**Background**

Diagnostic and research laboratories run immunoassays in 96-well plates. Between steps each well must be emptied, filled with wash liquid and emptied again. By hand this is slow and uneven. We need a benchtop microplate washer for small laboratories, which often run only part of a plate.

**Goals**

- Wash a whole plate or any single strip of eight wells. Leave room for a later accessory that washes rows of twelve.
- Dispense 100 to 1,000 µl a well, and leave at most 5 µl.
- Offer three wash liquids. Each supply, and the waste, holds at least 2.5 l. The run stops when a supply is empty or the waste is full.
- Resolve positions to 0.1 mm or finer.
- Guard the moving parts, with the wells in view. The guard opens with under 5 N and stays open.
- Seat a plate with under 5 N.
- Let the user take out whatever enters the wells, without tools.

**Constraints**

- 1,000 machines a year.
- Plates to ANSI/SLAS 1 to 4: 127.76 x 85.48 x 14.35 mm, wells 9 mm apart and about 6.8 mm across.
- At most 380 mm wide, 520 mm deep and 210 mm high with the guard shut, without bottles, hoses and leads; at most 13 kg.
- No driven axis presses a finger with over 60 N. The plate's support stands 50 N from a hand.
- Wet parts meet buffer, distilled water and 70% ethanol. The outside is wiped with mild detergent.
- Spills and leaks must not reach mains parts.
- 100 to 240 V through a C14 inlet.
- We are an instrument maker with assembly, machining, sheet metal, coating and printing of prototypes. Our suppliers cast, forge, extrude, mould plastics and rubber, blow hollow ware, wind springs and populate boards.

# The design

**What the wells demand**

Twelve strips at 9 mm need 99 mm of sideways travel, plus room to prime. A plate is 14.35 mm high, so a lift stroke longer than that passes its rim from any well depth. The process forces are small. The hard cases are a hand leaning on the carrier with 50 N, a finger under a moving axis, and liquid near mains voltage.

**Eight needle pairs, and a plate that moves**

A head with 96 needle pairs would wash a plate in one dip, but it can't treat one strip alone without valves for each strip. Eight pairs can. They may travel over a fixed plate, or stand still while the plate travels. A travelling head must carry its lift motor, guide and hoses with it. I move the plate: the carrier is 156.5 mm long and travels 142 mm, so it sweeps 298.5 mm, which fits a body 345 mm wide. At the right end the plate lies about 5 mm clear of the cover and is loaded from above.

The carrier has a nest each way round, and the head's cradle is open for a row of 99 mm. That is the room for the twelve-channel accessory.

**Two screws instead of belts**

A belt on a 20-tooth, 2 mm pitch pulley moves 40 mm a turn, or 0.2 mm per step at 200 steps. That is too coarse without microsteps, and the head would sink when the power fails. A Tr8x2 screw gives 2 / 200 = 0.01 mm. Its thread rises at 2 / (π x 7) = 0.09, less than the friction of about 0.2 in an acetal nut, so the head stays up. The price is speed: one strip to the next takes 4.5 turns.

Each NEMA 14 motor gives 0.1 N m at 0.8 A. With the drivers set to 0.4 A and a screw efficiency of 0.3, an axis stalls at 2π x 50 x 0.3 / 2 = 47 N, against about 10 N of work.

The carrier's guide sits on an aluminium bar, whose end plates hold the screw and stop the arm. The lift has its own folded steel frame. Both stand on a 3.04 mm steel chassis, so no moulding lies between the two drives.

**A head that gives way**

The head body is acetal and weighs about 1 N. It lies loose in a milled aluminium rack, placed by a pin in a slot. When the needles meet a well's floor, the rack goes on down and the head stays behind. It also lifts out by hand.

The suction needles have a 0.9 mm bore, and tips slanted 6 degrees so that they can't seal on a floor. At 1.4 mm outside they have 2.7 mm of room each way in a 6.8 mm well, enough to reach its middle and sides. The dispense needles end 14 mm higher, so they stay above the rim.

Eight dispense bores of 0.5 mm add up to 1.57 mm². Their 4 mm gallery has 12.6 mm², eight times as much, so the needles and not the gallery govern the flow. On the suction side the ratio is only 2.5, and evenness there needs a test.

**Liquid in, liquid out**

Three normally closed valves choose the supply. A 0.2 l/min diaphragm pump feeds the head: 25 ml/min a needle, so 100 µl takes 0.24 s and 1,000 µl takes 2.4 s.

Pumping the waste directly would send a mix of air and liquid through the pump. I evacuate the waste bottle instead, by 0.35 bar, so liquid stays in the bottle. A bottle that buckles can throw out waste, so a relief valve in the air pump's head, at its inlet, lets air in at that figure. Whether a warm, aged bottle withstands it has still to be worked out. A float switch and a hydrophobic filter protect the air pump. Each supply bottle has a float switch too.

All four bottles are alike, in polypropylene, 137 mm across with 3.5 mm walls. A screw ring presses a separate insert on its seal, so hoses and leads don't twist as the cap turns. Beside the nest, a trough with a 4 mm weir rinses the suction needles' tips and keeps them wet.

**Keeping spills from the mains**

The deck has a 3 mm kerb round the mechanism's bay. The carrier's arm passes over it with 2.7 mm to spare. Leaks inside run out through 21 holes in the chassis. The power supply stands on a shelf 35 mm above the chassis, 12 mm above the kerb's top. The incoming earth has its own nut on the rear housing, on metal masked from paint, and leads bond the supply and chassis to it.

**A cover that folds away**

The cover is clear blue acrylic, 3 mm thick. It folds right over onto the roof, so it needs no stay. It weighs about 2.5 N, centred 100 mm from the hinge. With 0.2 N m of friction from four O-rings, the finger tab needs (2.5 x 100 + 200) / 175 = 2.6 N.

**How each family is made**

- Platform, housing, fascia, cover, carrier, caps, inserts, fittings and nuts are injection moulded. This asks for even walls and draft. Where the parting steps up through an opening in the platform, cover or carrier, the edges lean 3 degrees.
- Chassis, frame, arm, shelf, rear housing, end plates, deck strip and clips are laser cut, and folded or formed where needed.
- The rack and head body are milled. The head's galleries are drilled from the rear and closed by turned screws that seal at their tips.
- Bottles are blown and their mouths cut to size. Needles and hoses are cut from tube; foam and silicone seals are die cut. The keypad film is embossed hot.
- Motors, guides, lead nuts, pumps, valves, filters, float switches, display, 24 V supply and mains inlet are bought.

**Order of assembly**

Feet, platform and deck strip go on the chassis. The carrier drive follows, then arm and carrier, then the lift with its rack, the drive board and the head. Pumps, the three supply valves and the power supply on its shelf come next, then the rear housing with its ports and inlet. The housing, with keypad, display and main board already in it, is connected while raised and then closed. Cover, filter and bottles come last.

**Check against the brief**

- Single strips and whole plates: met; travel is 142 mm. Row accessory: met for space, with a second nest and a 110 mm needle slot.
- Dose range: met by pump rate, but a well holds under 0.4 ml, so larger doses need the suction running at the same time; accuracy and evenness to be tested. Residue of 5 µl: to be tested.
- Three liquids: met. Volume: met for the supplies, about 2.8 l to each bottle's shoulder; not shown for the waste, as liquid reaches its float at about 2.46 l and the switching level has to be measured. Stop on empty or full: float switches fitted, to be tested; a supply's float rests 22 mm above the floor, so some liquid stays behind.
- Resolution: met, 0.01 mm a step.
- Guard: missed for the head (at the right, 14 mm stay open above the carrier in front of the plate and behind it) and for the carrier, which runs out at the right with only its stall force as a limit. No switch stops the axes when the guard is open. Before release the cover must enclose the carrier's whole run and close the gap at the housing's round left corner, and a switch must cut both motors while it is open. Wider, it has to be opened for each plate, is heavier and folds onto the keypad, so its opening force and its rest have to be worked out anew. Wells in view: met. The present cover stays open, and its force is estimated at 2.6 N, to be tested; neither is shown yet for the wider one.
- Seating a plate: estimated at 2.6 N, to be tested.
- Head out without tools: met.
- Plate: needle pitch met, 9 mm. The nest of 128.4 x 86 mm takes the nominal plate, but ANSI/SLAS 1 allows up to 85.98 mm across, and a moulding can't hold the 0.02 mm left: the nest must be widened.
- Size: met, 346 x 470 x 188 mm, over screw heads, finger tab and rear filter. Mass: met, rated 11.5 kg.
- Finger force: calculated at 47 N, but about 73 N if the nut's friction falls to 0.1; the motor current must be lowered for that case, then tested. Hand load of 50 N: to be tested.
- Wet parts: polypropylene, PPS, acetal, silicone, EPDM, polyurethane and stainless steel; soak test to be done. Polyurethane softens in ethanol, so the pump's outlet hose must be of another material.
- Spills: to be tested. The kerb is broken where four chassis tabs and the rear housing pass; these gaps need seals.
- Mains: met by the bought 100 to 240 V supply and C14 inlet.
- Mild detergent: wipe test on the outer plastics and paint to be done.
- 1,000 a year: not shown; tool costs and shop hours have to be worked out.

Weak spots remain. The needles press 0.05 mm into acetal, a strain of 3.7 and 5.9%, which may relax or crack; the press must be reduced to what acetal bears for years. The vacuum hose bends at a 15 mm radius at the air pump, where 18 is usual, and needs a wider run. The carrier's magnets, the cap's wall and the earth joints through masked paint need trials. Acrylic crazes in alcohol, so the cover must not be wiped with the ethanol used for the wet path. Its right rear edge leans for the mould and stands 1 to 4 mm off the housing; at the left, where the housing's corner is round, the gap exceeds 10 mm.

design.py (build123d, millimetres) builds the pieces and their assembly, and ends with product, the parts list, where each made piece names the folder of its shop programs. Its other words: bodies: what moves as one, the first standing still; joins: how the copies of a body hold; joints: a tree, each at 0 in the pose drawn; after: joints that move first; holds_by: the pair that keeps a setting, or hand, or load; lifts_off: kept on by its weight, or free to be pulled out; loose: taken away before the rest moves; stops: copies that meet at the end of a range; couples: gears, screws, belts and cables; followers: pushed along until they touch; springs: their two ends; order: each copy with the way it comes from, and how far; show: about six seconds of the product at work; comes_out: pulls right out; beside: lies by the product; bends: pressed aside as the other moves; carries: the load of its use; yearly: how many are made in a year; spec: the ratings, loads, sizes and flows of such a product; harnesses: wires and cables with their ends, holds and runs, cut to length; fills: oil, gas, sand, potting or vacuum in a vessel, not drawn. Part 1 of 3:

FILE: design.py
"""Microplate strip washer: an eight-channel head over a moving plate carrier, with three supply bottles and a waste bottle."""
from math import cos, degrees, radians, sin, tan

from build123d import *


# Stock, and holes for screws
PLATE_T, PANEL_T, STRIP_T, CLIP_T = 3.04, 1.21, 0.76, 0.3
WALL, DRAFT = 3, 1
LEAN = tan(radians(DRAFT))
SHUT_OFF = 3  # lean of the edges along which a mould's parting steps up
SHUT_LEAN = tan(radians(SHUT_OFF))
M3_CLEAR, M3_LOOSE, M4_CLEAR, PILOT, CLINCH_HOLE, PORT_HOLE = 3.4, 3.9, 4.5, 2.3, 4.2, 8.2

# Base
FOOT_H = 7
FLOOR, DECK = FOOT_H + PLATE_T, 30
BASE_W, BASE_D, BASE_R = 345, 394, 28
STRIP_L, STRIP_W, STRIP_Y, STRIP_RECESS, GLIDE_Y = 301, 21, 46, 1.2, 50
STRIP_BREAK = 0.2  # the upper edge is brushed off
FEET = [(x, y) for x in (-135, 135) for y in (50, 350)]
BASE_BOSSES = [(s * x, y) for s in (-1, 1) for x, y in ((150, 20), (150, 150), (161, 362))]
TAB_YS, TAB_W, TAB_TOP, TAB_SCREW_Z = (200, 335), 16, 47, 40
EARTH_AT, EARTH_STACK = (60, 385), (0, 4.8)  # the incoming earth lies on the rear housing's bare metal, under a nut of its own
BAY_X, BAY_Y, KERB_W, KERB_H = 155, (168.5, 385), 2, 3  # a kerb keeps spills out of the mechanism's bay
DRAINS = ([(x, 208) for x in range(-140, 141, 40)] + [(x, 267) for x in (-140, -100, -60, -20, 45, 140)]  # leaks run out, air comes in
          + [(x, y) for x in (-140, -30) for y in (357, 395)] + [(x, 319) for x in (-120, -80, -30)])
SHELF_W, SHELF_L, SHELF_H, SHELF_FOOT, SHELF_HOLES = 60, 76, 35, 17, (78, 56)  # the supply stands above deck and kerb

# Housing
HOUSE_W, HOUSE_FRONT, HOUSE_BACK, HOUSE_R, HOUSE_CHAMFER = 343, 163, 393, 27, 7
ROOF_Z, SLOPE = 153, 9
ROOF = Plane((0, HOUSE_FRONT, ROOF_Z), (1, 0, 0), (0, -sin(radians(SLOPE)), cos(radians(SLOPE))))
SLOT_X, SLOT_TOP, OPENING_W, OPENING_TOP = (-116, 111), 50, 31, 122
TAB_X = HOUSE_W / 2 - WALL - (TAB_TOP - DECK) * LEAN
FRONT_PORT_XS, FRONT_PORT_Z = (-97, -74), 112
REAR_W, REAR_H, REAR_Y, REAR_FLANGE, REAR_FOOT, REAR_LIP = 280, 140, 422, 36, 20, 9
REAR_WAY, REAR_WAY_TOP = (-REAR_W / 2 - 0.4, REAR_W / 2 + 0.4), FLOOR + REAR_H + 0.4
STAY_Y, STAY_TOP, STAY_SCREW_Z = REAR_Y - 14, 66, 59  # two tabs of the chassis stay the rear housing's sides
REAR_SCREWS = [(x, REAR_Y - 13) for x in (-120, -25, 120)]
REAR_PORTS = [(-108, 72), (-88, 72), (-68, 72), (-48, 72), (-117, 112), (-76, 112)]  # wash A, wash B, rinse, waste, vacuum, exhaust
JACKS, INLET_AT, REAR_EARTH = [(-38 + 17.5 * i, 132) for i in range(4)], (112, 95), (60, 50)

# Mains switch, bought with the inlet: a sprung plunger in the rocker's stem snaps over the contact blade's fulcrum
ROCKER_Y, THROW, STEM_D, STEM_L, SPRING_SEAT = -15, 22, 5, 10, 1.5
BLADE_L, BLADE_W, BLADE_T, BLADE_TILT, BLADE_DEPTH = 9, 6, 0.5, 11, 11.5
PLUNGER_R, PLUNGER_L = 1.5, 6
PLUNGER_REACH = (BLADE_DEPTH * cos(radians(BLADE_TILT)) - PLUNGER_R) / cos(radians(THROW / 2 + BLADE_TILT)) + PLUNGER_R
SPRING_WIRE, SPRING_D, SPRING_RATE, SPRING_FREE = 0.45, 3, 2.8, 10
SPRING_L = SPRING_SEAT + PLUNGER_REACH - PLUNGER_L
ROCKER_STEM = Pos(0, ROCKER_Y) * Rot(Y=THROW / 2)

# Cover
COVER_X, COVER_W, COVER_FRONT, COVER_R, COVER_DROP, COVER_TOP = -85.5, 170, 1, 23, 2.5, 167
HINGE_V, HINGE_DEPTH, HINGE_R = 6, 0.7, 3.6  # the knuckles stand proud, so that the open cover lies on the roof and no stop levers on them
HINGE_XS = (COVER_X - 28.5, COVER_X + 28.5)
LUG_W, CHEEK_W, CHEEK_WAIST, REBATE = 4.2, 3.6, 5.6, 6.2
DRAG_CORD, CHEEK_GAP = 1.5, 1  # an O-ring squeezed on each side of each lug brakes the cover with 0.2 N m
CHEEK_XS = [x + side * (LUG_W / 2 + CHEEK_GAP + CHEEK_W / 2) for x in HINGE_XS for side in (-1, 1)]
DRAG_XS = [x + side * (LUG_W + CHEEK_GAP) / 2 for x in HINGE_XS for side in (-1, 1)]
HINGE = ROOF.from_local_coords((COVER_X, HINGE_V, -HINGE_DEPTH))
COVER_OPEN = 180 + degrees((COVER_DROP - 2 * HINGE_DEPTH) / COVER_TOP)
WAY_FRONT, WAY_TOP = 13.5, 66  # way for carrier and plate in the right wall
PIN_D, PIN_L, HINGE_PIN_L, PIN_PLAY = 3, 12, 14, 0.3

# Keypad, about the middle of the fascia
FASCIA_W, FASCIA_D, FASCIA_R, FASCIA_T, FASCIA_RECESS = 154, 172, 18, 2, 1.5
FASCIA = ROOF.location * Pos(74, 108.5, -FASCIA_RECESS)
FILM_W, FILM_D, FILM_R, FILM_T, EMBOSS = 133, 147, 8, 0.28, 0.6  # the film has no adhesive under the groups of keys, so that they flex
WINDOW, WINDOW_AT, DISPLAY, DISPLAY_AT = (96, 54), (-10.5, 29.5), (105.5, 67.2), (-10.5, 31)
KEYS = ([((-52.5 + 14.2 * i, -12 - 16 * j), 12, 13, 1.5) for j in range(4) for i in range(3)]  # place, width, depth, corner
        + [((12.5 + 16 * i, -35.5 + 16 * j), 11.5, 11.5, 1.5) for i, j in ((-1, 0), (0, 1), (0, 0), (0, -1), (1, 0))]
        + [((50.5, 51 - 14 * j), 15, 10, 1.5) for j in range(4)]
        + [((50.5, -12 - 23 * j), 15, 15, 7.5) for j in range(3)])
SWITCH_H, KEY_GAP, KEY_TRAVEL, BOARD_T = 9.6, 0.1, 0.25, 1.6
BOSS_H = SWITCH_H + KEY_GAP - FASCIA_T - EMBOSS
MAIN_OUTLINE = [(-65, -73), (65, -73), (65, 63), (44.5, 63), (44.5, -5), (-65, -5)]
MAIN_HOLES = [(-60.5, -68.5), (-60.5, -20), (-12, -12), (-12, -62), (33, -18), (33, -56), (60.5, 2), (60.5, 58.5)]

# Carrier: an SBS nest each way round, for a plate to ANSI/SLAS 1 to 4
PITCH, NEST_L, NEST_W, NEST_X, NEST_Y = 9, 128.4, 86, -11.5, 82.5
CARRIER_L, CARRIER_W, CARRIER_H, CARRIER_OFF, CARRIER_Z, CARRIER_WALL, SEAT = 156.5, 133.4, 20, -11.25, 32, 2.3, 15
CARRIER = Pos(NEST_X, NEST_Y, CARRIER_Z)
CLIP_AT, CLIP_W, CLIP_ARCH, CLIP_FREE = 51, 5.5, -87, -3
CARRIER_BOSSES = [(x, s * abs(x)) for x in (CLIP_AT, -54) for s in (-1, 1)]
PEGS, MAGNETS = CARRIER_BOSSES[::3], CARRIER_BOSSES[1:3]  # the carrier lifts off its arm: two pegs place it, two pairs of magnets hold it
PEG_L, PEG_OUT, PEG_HOLE, MAGNET_D, MAGNET_T = 8, 3.5, 3.2, 6, 3
TROUGH_X, TROUGH_FLOOR, WEIR, WEIR_W = -76.5, (8, 104), 4, 70  # the floor is level with the plate's seat
DRAIN_L, DRAIN_Y, DRAIN_Z = 14, 62.8, 10.6
ARM_WAY, CARRIER_FILLET = (-61, 58), 1.2
NEEDLE_YS = [PITCH * (i - 3.5) for i in range(8)]

# Carrier drive
TRAVEL, LEAD = (-62, 80), 2
BAR_W, BAR_H, RAIL_Y, SPINDLE_Y, SENSOR_Y = 25.4, 12.7, 186, 222, 249
RAIL_XS, BAR_END_YS, BAR_TAPPED, BAR_DRILLED, BUSH_D = (-87.5, -37.5, 37.5, 87.5), (-7, 7), 9, 12, 9.6
ARM_X, ARM_Z, BLOCK_X, NUT_X = (-46, 28), FLOOR + BAR_H + 13, -9, 10
BAR_L = 2 * (ARM_X[1] + TRAVEL[1])
NUT_T, NUT_HOLES, MOTOR_HOLES, SENSOR_HOLES = 12, (-10, 10), 26, (-9.5, 9.5)
SPINDLE_Z = ARM_Z - NUT_T / 2
ARM_TIE = (-40, 195)

# Head and rack. The head lies loose in the rack's cradle: it stays behind on whatever its needles meet, and lifts out by hand.
# Its body is as long as that of the twelve-channel head, which is sold separately.
RACK_X, RACK_W, RACK_H, RACK_TOP, RACK_Y = -19, 22, 27, 95, (-58, 162)
OPENING_X = (RACK_X - OPENING_W / 2, RACK_X + OPENING_W / 2)
HEAD_X, HEAD_L, HEAD_H, HEAD_PLAY = (-11.5, 10.5), 132, 21.5, 0.08
CRADLE_X, CRADLE_FLOOR, CRADLE_RIM, CRADLE_BACK, CRADLE_R = (-13.7, 12.7), 2.5, -11, 72, 5
JAW_Y, JAW_TOP, BARB_GAP, NEEDLE_SLOT, NECK_X, NECK_Y, NECK_R = (7, 27), -2, (-25, 7), (3, 11, 110), (-11, 7), 75, 5.5
RACK, HEAD = Pos(RACK_X, NEST_Y, RACK_TOP), Pos(RACK_X, NEST_Y, RACK_TOP - RACK_H + CRADLE_FLOOR)
KEY_AT, KEY_IN, KEY_SLOT = (2 * PITCH, 4), 9.5, 3.2  # a pin in a slot of the left jaw places the head, one way round only
BORE_D, BORES, BORE_END, BARB_YS = 4, [(5.5, 6.2), (1, 14.8)], 33, (-2 * PITCH, 0)  # dispense, suction
# The dispense needles stay above the rim of the deepest well, so that the suction needles reach its middle and both its sides.
NEEDLES = [(4.6, 0.9, 0.2, 5.8, 13), (1.5, 1.4, 0.25, 19.8, 33)]  # x, diameter, wall, standing out, length
NEEDLE_PRESS, TIP_SLANT = 0.05, 6  # pressed in against a height jig; a slanted suction tip can't seal on a well's floor
PLUG, NIPPLE = (6, 1, 9), (5, 0.8, 8)  # thread, pitch and length of sealing screw and head barb
GLAND_W, GLAND_H, RELIEF, TAP_PAST = 1.2, 0.8, (-0.5, -2), 1.5
PLUG_D, PLUG_H, PLUG_SLOT, PLUG_WELL, KNURL_D, KNURL_H = 7, 2.5, 1.2, 7.2, 9, 4
NOSE_D, NOSE_END, GROOVE_D, GROOVE = BORE_D - 0.1, 16, 2.5, (-13.5, -15)  # a sealing screw seals at its tip, so its thread stays dry
PLUG_SEAT = BORE_END + NOSE_END

# Lift drive
LIFT, LIFT_CLEAR, PRIME_AT = (-4.6, 21), 14, 72  # the needles settle on the floors of the trough and of flat, round and V wells
WEB_X, LIFT_RAIL_Y, LIFT_Y, LIFT_X = RACK_X + RACK_W / 2 + 10, 188, 226, RACK_X - RACK_W / 2 - NUT_T / 2
LIFT_BLOCK_Z, LIFT_BLOCK_L, LIFT_RAIL_Z, LIFT_NUT_Z, FLAG_Z = 83, 40, 91, 89, 75
LIFT_RAIL_L, LIFT_RAIL_HOLES, LIFT_PATTERN = 68, (-20, 0, 20), (16, 15)
LIFT_RAIL_W, LIFT_BLOCK_W = 9, 20
RAIL_PINS = [(LIFT_RAIL_Y - (LIFT_RAIL_W + PIN_D) / 2, LIFT_RAIL_Z + z) for z in (-29, 29)]  # they set the rail upright
FRAME_TOP = LIFT_NUT_Z + 10 + LIFT[1]
STOP_AT = (LIFT_RAIL_Y + 8.5, LIFT_BLOCK_Z - LIFT_BLOCK_L / 2 + LIFT[0] - 3.5)
FRAME_SCREWS = [(WEB_X + 20, y) for y in (272, 330, 388)]
FRAME_STAYS = [(WEB_X - 12, z) for z in (50, 86)]
FRAME_TIE = (360, 104)
DRIVE_L, DRIVE_W = 126, 84
DRIVE_HOLES = [(x, y) for x in (-55, 55) for y in (-37, 37)]
USB_V = -18
DRIVE_PLUGS = {"J1": (2, -35), "J2": (-57, -21), "J3": (-57, 21), "J4": (-57, -7), "J5": (-57, 7), "J6": (4, 36), "J7": (38, 36), "J8": (-30, 36)}
MAIN_PLUGS = {"J1": (20, -10), "J2": (0, -10)}
LOADS = {"WASH_A": 2.5, "WASH_B": 2.5, "RINSE": 2.5, "DOSE": 2.5, "DRAIN": 2.5, "LIQUID": 8, "AIR": 12}  # watts

# Bottles, heavy-walled for vacuum: the maker's own 83 x 4 neck, with a round thread 1.4 deep that the blown wall follows
BOTTLE_D, BOTTLE_WALL, SHOULDER_Z, NECK_Z = 137, 3.5, 220, 271
NECK_D, NECK_PITCH, CAP_TURNS = 83, 4, 3  # neck 82.7 and cap 83.3 are drawn at one size
RIM_D, RIM_H = 80, 5.5
BOTTLES = [(-209, 482, 340), (-72, 522, 110), (72, 508, 50), (209, 484, 35)]  # x, y, turn of the insert
SUPPLY, WASTE = (0, 1, 3), 2
MARK_ZS = [42 + 18.8 * i for i in range(9)]  # 250 ml apart
CAP_D, CAP_H, GRIP_D, GRIP_H, CAP_RIBS, CAP_EYE = 89, 44, 91, 24, 24, 70
SEAL_D, SEAL_BORE, SEAL_T, SEAL_SHUT, LIP_D, LIP_H = 79.5, 69, 3, 2, 70.5, 4.5  # closed-cell foam, stretched over the insert's lip
WASHER_D, WASHER_T, SQUEEZE = 15, 1, 0.8
INSERT_T, INSERT_H, PORT_CIRCLE = 2.5, 8, 17
INSERT_Z = NECK_Z + SEAL_SHUT
CAP_Z = INSERT_Z + INSERT_T + WALL - CAP_H
NECK_THREAD = (NECK_Z - RIM_H, NECK_Z - RIM_H - (CAP_TURNS + 1) * NECK_PITCH)
CAP_THREAD = (NECK_THREAD[0] - CAP_TURNS * NECK_PITCH - CAP_Z, CAP_H - WALL)
FLANGE_H, COLLAR_H, SHANK_D, SHANK_L, BARB_L, BARB_BORE, HEX, NUT_H = 3, 5.5, 8, 12, 8, 2.5, 13, 8
RING = (10.5, 7.5, 2.5)
HOSE_D, HOSE_BORE, DIP_L, HOSE_L, SPOUT_L, STUB_L = 6, 4, 248, 550, 55, 16.5
CUT = Mode.SUBTRACT


def facing(at, z_dir, x_dir):
    return Plane(at, x_dir, z_dir).location


def on_web(y, z):
    return facing((WEB_X, y, z), (-1, 0, 0), (0, 0, 1))


def on_rear(x, z):
    return facing((x, REAR_Y, z), (0, 1, 0), (1, 0, 0))


def at(place, x=0, y=0, z=0):
    return list((place * Pos(x, y, z)).position)


def square(a, b=None):
    return [(x * a / 2, y * (b or a) / 2) for x in (-1, 1) for y in (-1, 1)]


# Places of the bought units, their screws and their barbs
CARRIER_MOTOR = facing((BAR_L / 2 + PLATE_T, SPINDLE_Y, SPINDLE_Z), (-1, 0, 0), (0, 0, 1))
LIFT_MOTOR = facing((LIFT_X, LIFT_Y, FRAME_TOP + PLATE_T), (0, 0, -1), (0, 1, 0))
LIFT_BLOCK_HOLES = [(LIFT_RAIL_Y + y, LIFT_BLOCK_Z + z) for z, y in square(*LIFT_PATTERN)]
SENSORS = [facing((BAR_L / 2, SENSOR_Y, ARM_Z + PLATE_T / 2), (-1, 0, 0), (0, 0, -1)), on_web(LIFT_Y, FLAG_Z + LIFT[1] - 1) * Rot(Z=-90)]
LIQUID_PUMP, AIR_PUMP, SELECTOR, POWER = Pos(-76, 338, FLOOR) * Rot(Z=180), Pos(-126, 299, FLOOR), Pos(-88, 368, FLOOR), Pos(105, 312, FLOOR + SHELF_H)
DRAIN_VALVE, DOSE_VALVE = on_web(273, 60), on_web(318, 84)
PUMP_HOLES, SELECTOR_HOLES, VALVE_HOLES, POWER_HOLES = [(-21, 0), (68, 0)], [(-39, 20), (36, 20)], [(-36, 0), (6, 15)], [(0, -27.5), (0, 27.5)]
PUMP_BARBS, SELECTOR_BARBS, VALVE_BARBS, VALVE_H = (8, -8), (-20, 0, 20, -40), (0, 12, 24), 14
LIQUID_PUMP_H, AIR_PUMP_H, TERMINAL_PITCH = 34, 38, 9.5
FLOOR_SCREWS = [p * Pos(h) for p, holes in ((LIQUID_PUMP, PUMP_HOLES), (AIR_PUMP, PUMP_HOLES), (SELECTOR, SELECTOR_HOLES)) for h in holes]
VALVE_SCREWS = [p * Pos(h) for p in (DRAIN_VALVE, DOSE_VALVE) for h in VALVE_HOLES]
SENSOR_SCREWS = [p * Pos(x, 0) for p in SENSORS for x in SENSOR_HOLES]
DRIVE = facing((WEB_X + 10, REAR_Y - 2 - DRIVE_L / 2, 68), (1, 0, 0), (0, 1, 0))
INLET = on_rear(*INLET_AT)
PLUNGER = INLET * ROCKER_STEM * Pos(Z=-PLUNGER_REACH)
START_KEY = KEYS[-1][0]
HEAD_BARBS = [HEAD * Pos(HEAD_X[0], y, z) * Rot(Y=-90) for y, (_, z) in zip(BARB_YS, BORES)]
FRONT_PORTS = [Pos(x, HOUSE_FRONT + (FRONT_PORT_Z - DECK) * LEAN, FRONT_PORT_Z) * Rot(X=90 - DRAFT) for x in FRONT_PORT_XS]


def cap_port(bottle, hole):
    """Top of a hole in a cap insert: 0 the level switch, 1 the vent or vacuum, 2 the liquid."""
    x, y, turn = BOTTLES[bottle]
    return Pos(x, y, INSERT_Z + INSERT_H) * Rot(Z=turn + 120 * hole) * Pos(PORT_CIRCLE, 0)


# Features

def slab(width, depth, radius, z, height, centre=(0, 0), taper=0, mode=Mode.ADD, plane=Plane.XY):
    with BuildSketch(plane.offset(z)) as plan, Locations(centre):
        if width == depth == 2 * radius:
            Circle(radius)
        elif radius:
            RectangleRounded(width, depth, radius)
        else:
            Rectangle(width, depth)
    return extrude(plan.sketch, height, taper=taper, mode=mode)


def rod(d, z, height, centres=((0, 0),), taper=0, mode=Mode.ADD, plane=Plane.XY):
    with BuildSketch(plane.offset(z)) as plan, Locations(*[tuple(c) for c in centres]):
        Circle(d / 2)
    return extrude(plan.sketch, height, taper=taper, mode=mode)


def holes(d, centres, plane=Plane.XY, z=-500, depth=1000):
    rod(d, z, depth, centres, mode=CUT, plane=plane)


def block(xs, ys, zs, mode=Mode.ADD):
    slab(abs(xs[1] - xs[0]), abs(ys[1] - ys[0]), 0, min(zs), abs(zs[1] - zs[0]), (sum(xs) / 2, sum(ys) / 2), mode=mode)


def outline(points, plane=Plane.XY):
    """A face through (u, v) or (u, v, corner radius)."""
    with BuildSketch() as sketch:
        with BuildLine():
            Polyline([p[:2] for p in points], close=True)
        make_face()
        for u, v, radius in [p for p in points if len(p) == 3]:
            fillet(sketch.vertices().sort_by_distance((u, v, 0))[0], radius)
    return plane * sketch.face()


def prism(points, plane, start, length, mode=Mode.ADD):
    return extrude(outline(points, plane.offset(start)), length, dir=plane.z_dir, mode=mode)


def turned(points, mode=Mode.ADD):
    revolve(outline(points, Plane.XZ), Axis.Z, mode=mode)


def hexagon(flats, z, height, taper=0):
    with BuildSketch(Plane.XY.offset(z)) as plan:
        RegularPolygon(flats / 2, 6, major_radius=False)
    extrude(plan.sketch, height, taper=taper)


def doorway(xs, bottom, top, y, depth, radius=2, lean=LEAN):
    """A drafted opening up from the rim of a moulded wall."""
    flare = (top - bottom) * lean
    prism([(xs[0] - flare, bottom), (xs[1] + flare, bottom), (xs[1], top, radius), (xs[0], top, radius)], Plane.XZ, -y - depth, depth, CUT)


def flange(heel, out, up, width, height, t):
    """A square bend of inside radius t and its leg; heel is the middle of the sharp outside corner."""
    plane = Plane(heel, out, Vector(out).cross(Vector(up)))
    prism([(-2 * t - 1, 0), (0, 0, 2 * t), (0, height), (-t, height), (-t, t, t), (-2 * t - 1, t)], plane, -width / 2, width)


def knuckle(x, width, reach, waist):
    """A hinge web from the cover's axis to the points in reach, drafted up and down from a waist below the axis."""
    with BuildPart() as web:
        with BuildSketch(Plane.YZ.offset(x - width)):
            with Locations((HINGE.Y, HINGE.Z)):
                Circle(HINGE_R)
                Polygon(*reach, align=None)
        extrude(amount=2 * width)
        prism([(x + side * (width / 2 - abs(z) * LEAN), HINGE.Z - waist + side * z) for side in (-1, 1) for z in (-12, 0, 12)], Plane.XZ, 0, -BASE_D, Mode.INTERSECT)
    return web.part


# Case

def make_chassis():
    half = BASE_W / 2 - 1.5
    with BuildPart() as chassis:
        slab(2 * half, BASE_D - 3, BASE_R - 1.5, FOOT_H, PLATE_T, (0, BASE_D / 2))
        slab(REAR_W, 80, 3, FOOT_H, PLATE_T, (0, REAR_Y - 40))
        for side in (-1, 1):
            for x, y, top in [(TAB_X, y, TAB_TOP) for y in TAB_YS] + [(REAR_W / 2 + PLATE_T, STAY_Y, STAY_TOP)]:
                bend_x = x - 2 * PLATE_T
                block((side * (bend_x - 2), side * BASE_W), (y - TAB_W / 2 - 3.2, y + TAB_W / 2 + 3.2), (0, DECK), CUT)
                block((side * (bend_x - 2), side * bend_x), (y - TAB_W / 2, y + TAB_W / 2), (FOOT_H, FLOOR))
                flange((side * x, y, FOOT_H), (side, 0, 0), (0, 0, 1), TAB_W, top - FOOT_H, PLATE_T)
        holes(3, [(y, TAB_SCREW_Z) for y in TAB_YS], Plane.YZ)
        holes(M3_LOOSE, [(STAY_Y, STAY_SCREW_Z)], Plane.YZ)
        holes(4, [EARTH_AT])
        holes(3, FRAME_SCREWS + [at(p)[:2] for p in FLOOR_SCREWS])
        holes(M3_CLEAR, REAR_SCREWS + [at(POWER, *h)[:2] for h in square(*SHELF_HOLES)])
        holes(3, [(x, RAIL_Y) for x in RAIL_XS])
        holes(4.1, BASE_BOSSES)
        holes(6, DRAINS)
    return chassis.part


def make_supply_shelf():
    t = PANEL_T
    with BuildPart() as shelf:
        slab(SHELF_W - 4 * t, SHELF_L, 0, 0, -t)
        for side in (-1, 1):
            flange((side * SHELF_W / 2, 0, 0), (side, 0, 0), (0, 0, -1), SHELF_L, SHELF_H - 2 * t, t)
            flange((side * (SHELF_W / 2 - t), 0, -SHELF_H), (0, 0, -1), (side, 0, 0), SHELF_L, SHELF_FOOT, t)
        holes(M3_CLEAR, POWER_HOLES)
        holes(CLINCH_HOLE, square(*SHELF_HOLES))
    return shelf.part


def bay_outline(out=0):
    """The edge of the mechanism's bay; it comes forward to a sill in the housing's slot."""
    x, front, back, sill = BAY_X + out, BAY_Y[0] - out, BAY_Y[1] + out, HOUSE_FRONT + KERB_W - out
    left, right = SLOT_X[0] + KERB_W - out, SLOT_X[1] - KERB_W + out
    return [(-x, front, 12 + out), (left, front), (left, sill), (right, sill), (right, front), (x, front, 12 + out), (x, back, 12 + out), (-x, back, 12 + out)]


def platform_form(inset=0):
    with BuildPart() as form:
        slab(BASE_W - 2 * inset, BASE_D - 2 * inset, BASE_R - inset, FLOOR, DECK - FLOOR - inset, (0, BASE_D / 2), DRAFT)
        fillet(form.edges().group_by(Axis.Z)[-1], 1)
        with BuildSketch(Plane.XY.offset(DECK - inset - STRIP_RECESS)), Locations((0, STRIP_Y)):
            SlotOverall(STRIP_L + 1 + 2 * inset, STRIP_W + 1 + 2 * inset)
        extrude(amount=STRIP_RECESS, taper=-45, mode=CUT)
    return form.part


def make_platform():
    under = DECK - WALL
    with BuildPart() as platform:
        add(platform_form())
        add(platform_form(WALL), mode=CUT)
        prism(bay_outline(KERB_W), Plane.XY, DECK, KERB_H)
        extrude(outline(bay_outline(), Plane.XY.offset(DECK + KERB_H)), KERB_H + WALL, (0, 0, -1), taper=DRAFT, mode=CUT)
        for y in TAB_YS:
            slab(2 * TAB_X + 1, TAB_W + 2, 1, under - 1, WALL + KERB_H + 1, (0, y), -DRAFT, mode=CUT)
        doorway(REAR_WAY, FLOOR, DECK + KERB_H + 2, 375, 25, lean=SHUT_LEAN)
        rod(7.6, under, FLOOR - under, BASE_BOSSES, 0.6)
        rod(2.9, FLOOR, under - FLOOR, BASE_BOSSES, 0.5, CUT)
        for y in (GLIDE_Y, 85, 125):  # ribs that bear on the chassis, the first under the carrier's glide
            slab(300, 1.9, 0, under, FLOOR - under, (0, y), 0.6)
    return platform.part


def housing_form(inset=0):
    floor, back = HINGE.Z - REBATE - inset, HINGE.Y + HINGE_R + 0.5 + inset
    with BuildPart() as form:
        slab(HOUSE_W - 2 * inset, HOUSE_BACK - HOUSE_FRONT - 2 * inset, HOUSE_R - inset, DECK, 170, (0, (HOUSE_FRONT + HOUSE_BACK) / 2), DRAFT)
        split(bisect_by=ROOF.offset(-inset), keep=Keep.BOTTOM)
        chamfer(form.faces().sort_by(Axis(ROOF.origin, ROOF.z_dir))[-1].edges(), HOUSE_CHAMFER - 0.6 * inset)
        if inset:  # the inside corners are round
            fillet(form.edges().filter_by_position(Axis.Z, OPENING_TOP, 200), WALL)
        with BuildPart(mode=CUT):  # rebate under the cover's rear edge
            prism([(150, floor), (back, floor, WALL / 2 + inset), (back + (170 - floor) * LEAN, 170), (150, 170)], Plane.YZ, -180, 200)
            split(bisect_by=Plane((COVER_X + COVER_W / 2 + inset, 0, floor), z_dir=(1, 0, -2 * LEAN)), keep=Keep.BOTTOM)
        if inset:
            fillet(form.edges(Select.NEW), WALL / 2)
        else:
            slab(FASCIA_W + 0.4, FASCIA_D + 0.4, FASCIA_R + 0.2, 0, 2, taper=-SLOPE - 2, mode=CUT, plane=Plane(FASCIA))
    return form.part


def make_housing(drilled=True):
    with BuildPart() as housing:
        add(housing_form())
        add(housing_form(WALL), mode=CUT)
        slab(FASCIA_W - 14, FASCIA_D - 14, 10, 140, 60, tuple(at(FASCIA)[:2]), mode=CUT)
        doorway(SLOT_X, DECK, SLOT_TOP, HOUSE_FRONT - 1, 10)
        doorway(OPENING_X, DECK, OPENING_TOP, HOUSE_FRONT - 1, 10)
        doorway(REAR_WAY, DECK, REAR_WAY_TOP, HOUSE_BACK - 9, 10, 1)
        for x in HINGE_XS:
            add(knuckle(x, LUG_W, [(-3.8, -7), (5, -7), (5, 1), (0, 1), (-HINGE_R, 0)], REBATE))
        if drilled:
            holes(PIN_D, [(HINGE.Y, HINGE.Z)], Plane.YZ, HINGE_XS[0] - 5, 70)
            holes(M3_LOOSE, [(y, TAB_SCREW_Z) for y in TAB_YS], Plane.YZ)
            for port in FRONT_PORTS:
                holes(PORT_HOLE, [(0, 0)], Plane(port), -5, 10)
    return housing.part


def make_rear_housing():
    t, middle = PANEL_T, FLOOR + REAR_H / 2
    with BuildPart() as rear:
        slab(REAR_W - 4 * t, REAR_H - 4 * t, 0, -REAR_Y, t, (0, middle), plane=Plane.XZ)
        for side, depth in ((-1, REAR_FOOT), (1, REAR_FLANGE - 2 * t)):
            flange((side * REAR_W / 2, REAR_Y, middle), (side, 0, 0), (0, -1, 0), REAR_H - 6, REAR_FLANGE, t)
            flange((0, REAR_Y, middle + side * REAR_H / 2), (0, 0, side), (0, -1, 0), REAR_W - 6, depth, t)
        flange((0, REAR_Y - REAR_FLANGE, FLOOR + REAR_H - t), (0, -1, 0), (0, 0, 1), REAR_W - 6, REAR_LIP, t)  # stops what runs in under the housing
        holes(CLINCH_HOLE, REAR_SCREWS, z=0, depth=DECK)
        holes(CLINCH_HOLE, [(STAY_Y, STAY_SCREW_Z)], Plane.YZ)
        holes(M3_LOOSE, FRAME_STAYS, Plane.XZ)
        holes(PORT_HOLE, REAR_PORTS + JACKS, Plane.XZ)
        holes(4, [REAR_EARTH], Plane.XZ)
        with BuildSketch(Plane.XZ.offset(-REAR_Y)):
            with Locations(INLET_AT):
                Rectangle(27.5, 47.5)
            with Locations(tuple(at(DRIVE, 0, USB_V, BOARD_T + 3.6)[::2])):  # USB-A socket
                RectangleRounded(10, 17, 1)
            with Locations((62, 115)), GridLocations(8, 0, 6, 1):
                SlotOverall(40, 3, rotation=90)
        extrude(amount=t, mode=CUT)
    return rear.part


def cover_form(inset=0):
    with BuildPart() as form:
        slab(COVER_W - 2 * inset, 240 - 2 * inset, COVER_R - inset, DECK, 150, (COVER_X, COVER_FRONT + 120), DRAFT)
        split(bisect_by=ROOF.offset(-COVER_DROP - inset), keep=Keep.BOTTOM)
        fillet(form.faces().sort_by(Axis(ROOF.origin, ROOF.z_dir))[-1].edges(), 0.6 if inset else 2.5)
    return form.part


def under_cover(v, depth=WALL):
    """y and z of a point under the cover's top, v up the slope from the housing's front."""
    return tuple(ROOF.from_local_coords((0, v, -COVER_DROP - depth)))[1:]


COVER_BACK = [under_cover(0), (under_cover(0)[0] - (under_cover(0)[1] - DECK) * SHUT_LEAN, DECK)]
COVER_WAY = [(WAY_FRONT - (WAY_TOP - DECK) * SHUT_LEAN, DECK), (170, DECK), (170, WAY_TOP), (WAY_FRONT, WAY_TOP, 4)]


def make_cover(drilled=True):
    with BuildPart() as cover:
        add(cover_form())
        with BuildSketch(Plane.XY.offset(DECK)):  # finger tab
            with BuildLine():
                lip = ThreePointArc((COVER_X - 26, 2), (COVER_X, -8), (COVER_X + 26, 2))
                Line(lip @ 1, lip @ 0)
            make_face()
        extrude(amount=WALL, taper=5)
        add(cover_form(WALL), mode=CUT)
        prism([*COVER_BACK, (250, DECK), (250, 200), under_cover(HINGE_V, -20), under_cover(HINGE_V)], Plane.YZ, -180, 190, CUT)
        prism(COVER_WAY, Plane.YZ, -30, 40, CUT)
        for side in (-1, 1):
            edge = COVER_X + side * COVER_W / 2
            prism([(edge, HINGE.Y - 6), (edge, HINGE.Y + 2.5), (edge - side * 8.5, HINGE.Y + 2.5)], Plane.XY, HINGE.Z, -9, CUT)
        for x in HINGE_XS:
            slab(LUG_W + 2 * CHEEK_GAP + 1, 2 * HINGE_R + 2, 0, HINGE.Z, -9, (x, HINGE.Y), DRAFT, CUT)
        for x in CHEEK_XS:
            add(knuckle(x, CHEEK_W, [(0, 0), (-HINGE_R, 0), (-3.8, -3.5), (-33, -8.5), (-32.9, -13), (-5.6, -10), (-5.2, -4.9), (0, -3)], CHEEK_WAIST))
        if drilled:
            holes(PIN_D + PIN_PLAY, [(HINGE.Y, HINGE.Z)], Plane.YZ)
    return cover.part


def make_deck_strip(brushed=True):
    with BuildPart() as strip:
        with BuildSketch():
            SlotOverall(STRIP_L, STRIP_W)
        extrude(amount=STRIP_T)
        if brushed:
            chamfer(strip.edges().group_by(Axis.Z)[-1], STRIP_BREAK)
    return strip.part


# Keypad and boards

def make_fascia():
    with BuildPart() as fascia:
        slab(FASCIA_W, FASCIA_D, FASCIA_R, 0, FASCIA_T, taper=DRAFT)
        slab(DISPLAY[0] + 2.8, DISPLAY[1] + 2.8, 1, 0, -2, DISPLAY_AT, DRAFT)  # frame that locates the display
        slab(DISPLAY[0] + 0.4, DISPLAY[1] + 0.4, 0, -2, 2, DISPLAY_AT, DRAFT, CUT)
        slab(*WINDOW, 0.5, 0, FASCIA_T, WINDOW_AT, -DRAFT, CUT)
        holes(9, [key[0] for key in KEYS])
        rod(6.2, 0, -BOSS_H, MAIN_HOLES, DRAFT)
        holes(PILOT, MAIN_HOLES, z=-BOSS_H, depth=BOSS_H)
    return fascia.part


def keypad_form(top):
    """All that lies under one face of the embossed film."""
    flank = (FILM_T - top) * tan(radians(22.5))
    with BuildPart() as form:
        slab(FILM_W + 20, FILM_D + 20, 0, top, -10)
        add([slab(width - 2 * flank, depth - 2 * flank, radius - flank, top, EMBOSS, centre, 45, Mode.PRIVATE) for centre, width, depth, radius in KEYS])
    return form.part


def make_keypad():
    with BuildPart() as keypad:
        add(keypad_form(FILM_T))
        add(keypad_form(0), mode=CUT)
        slab(FILM_W, FILM_D, FILM_R, 0, 2, mode=Mode.INTERSECT)
        slab(*WINDOW, 0.5, 0, 2, WINDOW_AT, mode=CUT)
    return keypad.part


def make_main_board():
    with BuildPart() as board:
        prism([(*p, 2) for p in MAIN_OUTLINE], Plane.XY, 0, BOARD_T)
        holes(3.2, MAIN_HOLES)
    return board.part


def make_drive_board():
    with BuildPart() as board:
        slab(DRIVE_L, DRIVE_W, 2, 0, BOARD_T)
        holes(3.2, DRIVE_HOLES)
    return board.part


# Carrier and its drive

def carrier_form(inset=0):
    fall = Plane((0, DRAIN_Y, DRAIN_Z - 1.3), (1, 0, 0), (0, LEAN, 1))  # the floor falls to the drain

    def pocket(width, depth, z, centre=(0, 0), radius=1, taper=-DRAFT, plane=Plane.XY, rounded=False):
        room = slab(width + 2 * inset, depth + 2 * inset, radius + inset, z - inset, 15, centre, taper, Mode.PRIVATE, plane)
        add(room.fillet(CARRIER_FILLET + inset, room.faces().sort_by(Axis.Z)[0].edges()) if rounded else room, mode=CUT)

    with BuildPart() as form:
        slab(CARRIER_L - 2 * inset, CARRIER_W - 2 * inset, 6 - inset, 0, CARRIER_H - inset, (CARRIER_OFF, 0), 0.6)
        if not inset:
            fillet(form.edges().group_by(Axis.Z)[-1], 0.8)
        for size in ((NEST_L, NEST_W), (NEST_W, NEST_L)):
            pocket(*size, SEAT)
            if not inset:
                slab(*size, 1, CARRIER_H - 1.2, 2, taper=-30, mode=CUT)  # lead-in
        pocket(*[size - inset for size in TROUGH_FLOOR], SEAT, (TROUGH_X, 0), 3 - inset / 2, -40, rounded=True)  # priming trough, which the needles empty
        if not inset:
            pocket(10, WEIR_W, SEAT + WEIR, (-NEST_L / 2 - 2, 0))  # it overflows toward the drain
        pocket(114, 74, 0, (0, -DRAIN_Y), 4, -3, fall, rounded=True)
        pocket(10, 40, 0, (0, -20), 2, -3, fall, rounded=True)
    return form.part


def carrier_hollow():
    """The room under the carrier, round in every corner"""
    return offset(carrier_form(CARRIER_WALL + CARRIER_FILLET), CARRIER_FILLET, mode=Mode.PRIVATE)


def make_carrier(drilled=True):
    arm_top, ceiling = ARM_Z + PLATE_T - CARRIER_Z, CARRIER_H - CARRIER_WALL
    with BuildPart() as carrier:
        add(carrier_form())
        add(carrier_hollow(), mode=CUT)
        doorway(ARM_WAY, 0, arm_top, CARRIER_W / 2 - 3, 5, 0.3, SHUT_LEAN)
        rod(6.8, ceiling, arm_top - ceiling, PEGS, DRAFT)
        rod(PEG_HOLE, arm_top, PEG_OUT + 0.5, PEGS[:1], 0.5, CUT)
        with BuildSketch(Plane.XY.offset(arm_top)), Locations(PEGS[1]):
            SlotOverall(PIN_D + 1, PEG_HOLE, rotation=-45)
        extrude(amount=ceiling - arm_top, taper=0.5, mode=CUT)
        rod(MAGNET_D + 2.8, ceiling, arm_top - ceiling, MAGNETS, 0.6)
        holes(MAGNET_D - 0.1, MAGNETS, z=arm_top, depth=MAGNET_T)
        rod(MAGNET_D - 1, arm_top, MAGNET_T + 2.5, MAGNETS[:1], 0.5, CUT)
        rod(MAGNET_D - 1, arm_top, ceiling - arm_top, MAGNETS[1:], 0.5, CUT)
        holes(PILOT, CARRIER_BOSSES[:2])
        slab(60, 2.4, 0.8, 9.5, DECK - STRIP_RECESS + STRIP_T - CARRIER_Z - 9.5, (0, GLIDE_Y - NEST_Y), 0.6)  # glides on the strip
        for side in (-1, 1):  # room behind the clips' fingers
            slab(CLIP_W + 1, 2.4, 0, SEAT, 6, (CLIP_AT, side * NEST_W / 2), -DRAFT, CUT)
            slab(2.4, CLIP_W + 1, 0, SEAT, 6, (NEST_W / 2, side * CLIP_AT), -DRAFT, CUT)
        with Locations(Pos(0, DRAIN_Y, DRAIN_Z) * Rot(X=-90)):  # drain barb
            add(make_round([(0, 3), (3, 3), (3, DRAIN_L - BARB_L), *barb(DRAIN_L - BARB_L), (0, DRAIN_L)]))
        if drilled:
            holes(BARB_BORE, [(0, DRAIN_Z)], Plane.XZ, -DRAIN_Y - DRAIN_L, DRAIN_L + CARRIER_FILLET)
    return carrier.part


def make_plate_clip():
    """Two arched fingers, one for each way round of the plate; free, each reaches 1.2 into the plate's flange, and presses it with 3 N."""
    base, radius = 3.2, 4.5 * CLIP_T
    with BuildPart() as clip:
        with BuildSketch(Plane.YZ):
            with BuildLine():
                path = Line((base - 1, CLIP_T / 2), (base, CLIP_T / 2))
                for bend, straight in ((88, 4), (CLIP_ARCH, 0.35), (CLIP_ARCH, 8.8), (-35, 0.8)):
                    arc = JernArc(path @ 1, path % 1, radius, bend)
                    path = Line(arc @ 1, arc @ 1 + (arc % 1) * straight)
            trace(line_width=CLIP_T)
        finger = extrude(amount=CLIP_W / 2, both=True)
        add(finger.rotate(Axis.Z, 90))
        prism([(-base, -base), (base, -base, 2), (base, base), (-base, base)], Plane.XY, 0, CLIP_T)
        holes(3.1, [(0, 0)])
    return clip.part


def make_arm():
    left, right, front, wide = *ARM_X, NEST_Y - 60.5, (NEST_X - 60.5, NEST_X + 57.5)
    neck, tail = HOUSE_FRONT - 1.5, SPINDLE_Y + 19
    with BuildPart() as arm:
        prism([(wide[0], front, 3), (wide[1], front, 3), (wide[1], neck, 2), (right, neck, 1), (right, tail, 1), (right - 4, tail),
               (right - 4, SENSOR_Y + 4, 1), (right - 20, SENSOR_Y + 4, 1), (right - 20, tail, 2), (left, tail, 2), (left, neck, 1), (wide[0], neck, 2)],
              Plane.XY, 0, PLATE_T)
        slab(80, 84, 8, 0, PLATE_T, (NEST_X, NEST_Y), mode=CUT)
        holes(PIN_D, [at(CARRIER, *p)[:2] for p in PEGS])
        holes(MAGNET_D + 0.15, [at(CARRIER, *p)[:2] for p in MAGNETS])
        holes(M3_CLEAR, [(BLOCK_X + x, RAIL_Y + y) for x, y in square(20)] + [(NUT_X, SPINDLE_Y + y) for y in NUT_HOLES])
        holes(4, [(ARM_TIE[0], ARM_TIE[1] + y) for y in (-4.5, 4.5)])
    return arm.part


def make_rail_bar():
    with BuildPart() as bar:
        slab(BAR_L, BAR_W, 0, -BAR_H / 2, BAR_H)
        holes(M3_CLEAR, [(x, 0) for x in RAIL_XS])
        for side in (-1, 1):
            for d, depth in ((3, BAR_TAPPED), (2.5, BAR_DRILLED)):
                holes(d, [(y, 0) for y in BAR_END_YS], Plane.YZ, side * BAR_L / 2, -side * depth)
    return bar.part


def end_plate(back, top):
    front = RAIL_Y - 14
    prism([(front, FLOOR + 0.5, 2), (back, FLOOR + 0.5, 2), (back, top, 2), (front, top, 2)], Plane.YZ, 0, PLATE_T)
    holes(M3_CLEAR, [(RAIL_Y + y, FLOOR + BAR_H / 2) for y in BAR_END_YS], Plane.YZ)


def make_motor_plate():
    with BuildPart() as plate:
        end_plate(SENSOR_Y + 7, 53)
        holes(22.3, [(SPINDLE_Y, SPINDLE_Z)], Plane.YZ)
        holes(M3_CLEAR, [(SPINDLE_Y + y, SPINDLE_Z + z) for y, z in square(MOTOR_HOLES)], Plane.YZ)
        holes(3, [at(p)[1:] for p in SENSOR_SCREWS[:2]], Plane.YZ)
    return plate.part


def make_bush_plate():
    with BuildPart() as plate:
        end_plate(SPINDLE_Y + 14, ARM_Z + PLATE_T)
        holes(BUSH_D, [(SPINDLE_Y, SPINDLE_Z)], Plane.YZ)
    return plate.part


# Lift and head

def make_lift_frame():
    """Carries the lift, two valves and the drive board, stays the rear housing and screens the supply from splashes"""
    t, front, leg, back = PLATE_T, LIFT_RAIL_Y - 11, SENSOR_Y + 10, REAR_Y - 4
    low, high, ear, rail_top = FLOOR + 2 * t, FRAME_TOP - t, LIFT_RAIL_Y + 9, LIFT_RAIL_Z + LIFT_RAIL_L / 2
    panel, middle = REAR_Y - PANEL_T, (FRAME_STAYS[0][1] + FRAME_STAYS[1][1]) / 2
    with BuildPart() as frame:
        prism([(front, 49.5, 2), (leg, 49.5, 4), (leg, low), (back, low, 2), (back, high, 2),
               (ear, high, 2), (ear, rail_top, 2), (front, rail_top, 2)], Plane.YZ, WEB_X, t)
        flange((WEB_X, FRAME_SCREWS[1][1], FLOOR), (0, 0, -1), (1, 0, 0), 140, 28, t)
        block((WEB_X, WEB_X + t), (panel - 2 * t - 1, back), (middle - 29, middle + 29), CUT)
        flange((WEB_X + t, panel, middle), (0, 1, 0), (-1, 0, 0), 52, 22, t)
        holes(3, FRAME_STAYS, Plane.XZ)
        holes(PIN_D, RAIL_PINS, Plane.YZ)
        flange((WEB_X + t, LIFT_Y, FRAME_TOP + t), (0, 0, 1), (-1, 0, 0), 42, 61, t)
        holes(23, [(LIFT_X, LIFT_Y)])  # the motor is set in line with its nut
        holes(M3_LOOSE, [(LIFT_X + x, LIFT_Y + y) for x, y in square(MOTOR_HOLES)])
        holes(M3_CLEAR, FRAME_SCREWS)
        holes(3, [(LIFT_RAIL_Y, LIFT_RAIL_Z + z) for z in LIFT_RAIL_HOLES] + [at(p)[1:] for p in SENSOR_SCREWS[2:] + VALVE_SCREWS], Plane.YZ)
        holes(CLINCH_HOLE, [at(DRIVE, *h)[1:] for h in DRIVE_HOLES], Plane.YZ)
        holes(M4_CLEAR, [STOP_AT] + [(FRAME_TIE[0] + y, FRAME_TIE[1]) for y in (-4.5, 4.5)], Plane.YZ)
        holes(10, [at(SENSORS[1])[1:]], Plane.YZ)
    return frame.part


RACK_HOLES = [(y - NEST_Y, z - RACK_TOP) for y, z in LIFT_BLOCK_HOLES + [(LIFT_Y + y, LIFT_NUT_Z) for y in NUT_HOLES]]
FLAG_HOLE = (LIFT_Y - NEST_Y, FLAG_Z - RACK_TOP)
SHOULDER_Y = LIFT_RAIL_Y - LIFT_BLOCK_W / 2 - NEST_Y  # bears on the guide block's datum side, which levels the rack
RACK_PLAN = [(CRADLE_X[0], RACK_Y[0], 1), (CRADLE_X[1], RACK_Y[0], 1), (CRADLE_X[1], NECK_Y), (NECK_X[1], NECK_Y, NECK_R), (NECK_X[1], SHOULDER_Y - 3, NECK_R),
             (CRADLE_X[1], SHOULDER_Y - 3), (CRADLE_X[1], RACK_Y[1]), (NECK_X[0], RACK_Y[1], 1), (NECK_X[0], NECK_Y + 3, NECK_R), (CRADLE_X[0], NECK_Y)]
RACK_STEPS = [((RACK_Y[0], JAW_Y[0]), CRADLE_RIM), (JAW_Y, JAW_TOP), ((JAW_Y[1], HEAD_L / 2), CRADLE_RIM), (BARB_GAP, CRADLE_FLOOR - RACK_H)]  # from, to; height
CRADLE = [(HEAD_X[0] - HEAD_PLAY, CRADLE_BACK, CRADLE_R), (HEAD_X[0] - HEAD_PLAY, -CRADLE_BACK),
          (HEAD_X[1] + HEAD_PLAY, -CRADLE_BACK), (HEAD_X[1] + HEAD_PLAY, CRADLE_BACK, CRADLE_R)]
NEEDLE_WAY = [(NEEDLE_SLOT[0] + x * NEEDLE_SLOT[1] / 2, y * NEEDLE_SLOT[2] / 2, CRADLE_R) for x, y in ((-1, -1), (1, -1), (1, 1), (-1, 1))]
KEY_FLANK = [(KEY_SLOT / 2, CRADLE_FLOOR - RACK_H + KEY_AT[1] - 2, 1.3), (KEY_SLOT / 2, JAW_TOP - 1.5), (KEY_SLOT / 2 + 3, JAW_TOP + 3.5)]
KEY_WAY = [(KEY_AT[0] + side * y, *rest) for side in (1, -1) for y, *rest in KEY_FLANK[::side]]


def make_rack():
    with BuildPart() as rack:
        prism(RACK_PLAN, Plane.XY, -RACK_H, RACK_H)
        prism(CRADLE, Plane.XY, CRADLE_FLOOR - RACK_H, RACK_H, CUT)
        for ys, z in RACK_STEPS:
            block((CRADLE_X[0], 0) if ys == BARB_GAP else CRADLE_X, ys, (z, 0), CUT)
        prism(NEEDLE_WAY, Plane.XY, 0, -RACK_H, CUT)
        block((RACK_W / 2, CRADLE_X[1]), (SHOULDER_Y, RACK_Y[1]), (-RACK_H, 0), CUT)
        prism(KEY_WAY, Plane.YZ, 0, CRADLE_X[0], CUT)
        holes(M3_CLEAR, RACK_HOLES, Plane.YZ)
        holes(PIN_D, [FLAG_HOLE], Plane.YZ)
    return rack.part

def port_shank(d, pitch, length):
    """Outside of a thread with its relief, from the tip to the shoulder."""
    r, neck = d / 2, d / 2 - 0.7 * pitch
    return [(r - 0.5, -length), (r, 0.5 - length), (r, RELIEF[1]), (neck, RELIEF[1]), (neck, RELIEF[0]), (r, RELIEF[0]), (r, 0)]


def make_head_body():
    """Two galleries, drilled from the rear to just past the first needle; the dispense needles draw from the top of theirs, so that it purges."""
    rear = Plane.XZ.offset(-PLUG_SEAT)
    with BuildPart() as head:
        block(HEAD_X, (-HEAD_L / 2, HEAD_L / 2), (0, HEAD_H))
        holes(PLUG_WELL, BORES, rear, 0, -HEAD_L)
        holes(PLUG[0], BORES, rear, 0, PLUG[2] + TAP_PAST)
        for d, depth in ((PLUG[0] - PLUG[1], PLUG[2] + 2 * TAP_PAST), (BORE_D, PLUG_SEAT + BORE_END - 1)):
            with Locations(rear), Locations(*BORES):
                add(make_round([(0, 0), (d / 2, 0), (d / 2, depth), (0, depth + 0.3 * d)]), mode=CUT)
        for (x, z), y, (needle_x, d, *_) in zip(BORES, BARB_YS, NEEDLES):
            for size, depth in ((NIPPLE[0] + 2 * GLAND_W, GLAND_H), (NIPPLE[0], NIPPLE[2] + 1.5 * NIPPLE[1]), (NIPPLE[0] - NIPPLE[1], NIPPLE[2] + 3 * NIPPLE[1]), (BARB_BORE, x - HEAD_X[0])):
                holes(size, [(y, z)], Plane.YZ, HEAD_X[0], depth)
            holes(d - NEEDLE_PRESS, [(needle_x, y) for y in NEEDLE_YS], z=0, depth=z)
        holes(PIN_D, [KEY_AT], Plane.YZ, HEAD_X[0], KEY_IN)
    return head.part


def make_suction_needle():
    _, d, wall, _, length = NEEDLES[1]
    with BuildPart() as needle:
        add(make_tube(d, d - 2 * wall, length))
        split(bisect_by=Plane((-d / 2, 0, 0.001), z_dir=(-tan(radians(TIP_SLANT)), 0, 1)))
    return needle.part


def make_head_barb():  # tightened by its knurled collar
    with BuildPart() as nipple:
        turned([(BARB_BORE / 2, -NIPPLE[2]), *port_shank(*NIPPLE), (KNURL_D / 2, 0), (KNURL_D / 2, KNURL_H), *barb(KNURL_H), (BARB_BORE / 2, KNURL_H + BARB_L)])
    return nipple.part


NOSE = [(NOSE_D / 2 - 0.2, -NOSE_END), (NOSE_D / 2, 0.2 - NOSE_END), (NOSE_D / 2, -PLUG[2])]


def make_sealing_screw():
    with BuildPart() as screw:
        turned([(0, -NOSE_END), *NOSE, *port_shank(*PLUG), (PLUG_D / 2, 0), (PLUG_D / 2, PLUG_H), (0, PLUG_H)])
        turned([(r, z) for r, way in ((GROOVE_D / 2, 1), (NOSE_D, -1)) for z in GROOVE[::way]], CUT)
        slab(PLUG_D + 2, PLUG_SLOT, 0, PLUG_H, -PLUG_SLOT, mode=CUT)
    return screw.part


def make_tube(d, bore, length):
    """Needles, tubes, rings and flat seals."""
    with BuildPart() as tube:
        rod(d, 0, length)
        holes(bore, [(0, 0)], z=0, depth=length)
    return tube.part


# Bottles

def bottle_form(inset=0, top=NECK_Z):
    r, crest, neck, run_out = BOTTLE_D / 2 - inset, NECK_D / 2 - inset, RIM_D / 2 - inset, (NECK_D - RIM_D) / 2
    high, low = NECK_THREAD[0] - 0.4 * inset, NECK_THREAD[1] + 0.4 * inset
    with BuildPart() as form:
        turned([(0, inset), (r, inset, 16 - inset), (r, SHOULDER_Z - 0.7 * inset, 22 - inset),
                (neck, SHOULDER_Z + 10 - 0.7 * inset, 3 + inset), (neck, low - run_out), (crest, low), (crest, high), (neck, high + run_out), (neck, top), (0, top)])
        if not inset:
            for z in MARK_ZS:
                revolve(outline([(r - 1, z - 1.6), (r + 0.35, z - 0.3), (r + 0.35, z + 0.3), (r - 1, z + 1.6)], Plane.XZ.rotated((0, 0, -115))), Axis.Z, 50)
    return form.part


def make_bottle():
    with BuildPart() as bottle:
        add(bottle_form())
        add(bottle_form(BOTTLE_WALL), mode=CUT)
    return bottle.part


def make_cap():
    """A screw ring: it presses the insert on its seal without twisting lead and hoses."""
    grip, crown = GRIP_D / 2, CAP_D / 2
    with BuildPart() as cap:
        turned([(NECK_D / 2, CAP_THREAD[0]), (NECK_D / 2 + 0.6, CAP_THREAD[0] - 0.6), (NECK_D / 2 + 0.9, 0), (grip + 1.2, 0), (grip + 1.2, 2), (grip + 0.4, 2),
                (grip - 0.4, GRIP_H), (crown + 0.2, GRIP_H + 2), (crown - 0.2, CAP_H, 5), (CAP_EYE / 2, CAP_H), (CAP_EYE / 2, CAP_H - WALL), (NECK_D / 2, CAP_H - WALL)])
        rib = slab(2.2, 2, 0.8, 2, GRIP_H - 3, (grip - 0.1, 0), DRAFT, Mode.PRIVATE)
        with PolarLocations(0, CAP_RIBS):
            add(rib)
    return cap.part


def make_cap_insert():
    r, t = CAP_EYE / 2 - 0.3, INSERT_T
    with BuildPart() as insert:
        turned([(r - t + 0.4, -LIP_H), (LIP_D / 2 - 0.1, -LIP_H, 1), (LIP_D / 2, 0), (SEAL_D / 2, 0), (SEAL_D / 2, t), (r, t), (r - 0.2, INSERT_H, 2),
                (0, INSERT_H), (0, INSERT_H - t), (r - t - 0.2, INSERT_H - t, 0.5)])
        with PolarLocations(PORT_CIRCLE, 3):
            Hole(PORT_HOLE / 2)
    return insert.part


def barb(z, way=1):
    """Outside of a barb for hose of 4 mm bore, from its root to its tip."""
    return [(2.5, z), (2.05, z + way * 3.3), (2.4, z + way * 3.7), (2, z + way * BARB_L)]


def fitting_bore(tip, waist=0):
    return [(BARB_BORE / 2, tip), (1.05, waist)]


def make_fitting():
    """Bulkhead barb with an M8 x 1 shank."""
    collar = FLANGE_H + COLLAR_H
    with BuildPart() as fitting:
        hexagon(HEX, 0, FLANGE_H)
        prism([(-HEX, 0.15), (0, 0), (HEX, 0.15), (HEX, FLANGE_H - 0.15), (0, FLANGE_H), (-HEX, FLANGE_H - 0.15)], Plane.YZ, -HEX / 2 - 0.5, HEX + 1, Mode.INTERSECT)
        holes(6, [(0, 0)])
        turned([(4, 0.5 - SHANK_L), (4, collar - 0.5), *barb(collar), *fitting_bore(collar + BARB_L), fitting_bore(-SHANK_L - BARB_L)[0], *barb(-SHANK_L, -1)[::-1]])
    return fitting.part


def make_nut(d, flats, height, taper=0):
    with BuildPart() as nut:
        hexagon(flats, 0, height, taper)
        holes(d, [(0, 0)])
    return nut.part


# Bought parts; the ways through pumps, valves and filters are drawn open

def make_screw(d, length, head_d, head_h):
    with BuildPart() as screw:
        turned([(0, -length), (d / 2, -length), (d / 2, 0), (head_d / 2, 0), (head_d / 2, head_h, head_h / 3), (0, head_h)])
    return screw.part


def make_round(points):
    with BuildPart() as piece:
        turned(points)
    return piece.part


def barbs(xs, z, y=0):
    with Locations(*[(x, y) for x in xs]):
        add(make_round([(0, z), *barb(z), (0, z + BARB_L)]))
    holes(BARB_BORE, [(x, y) for x in xs], z=z - 6, depth=20)
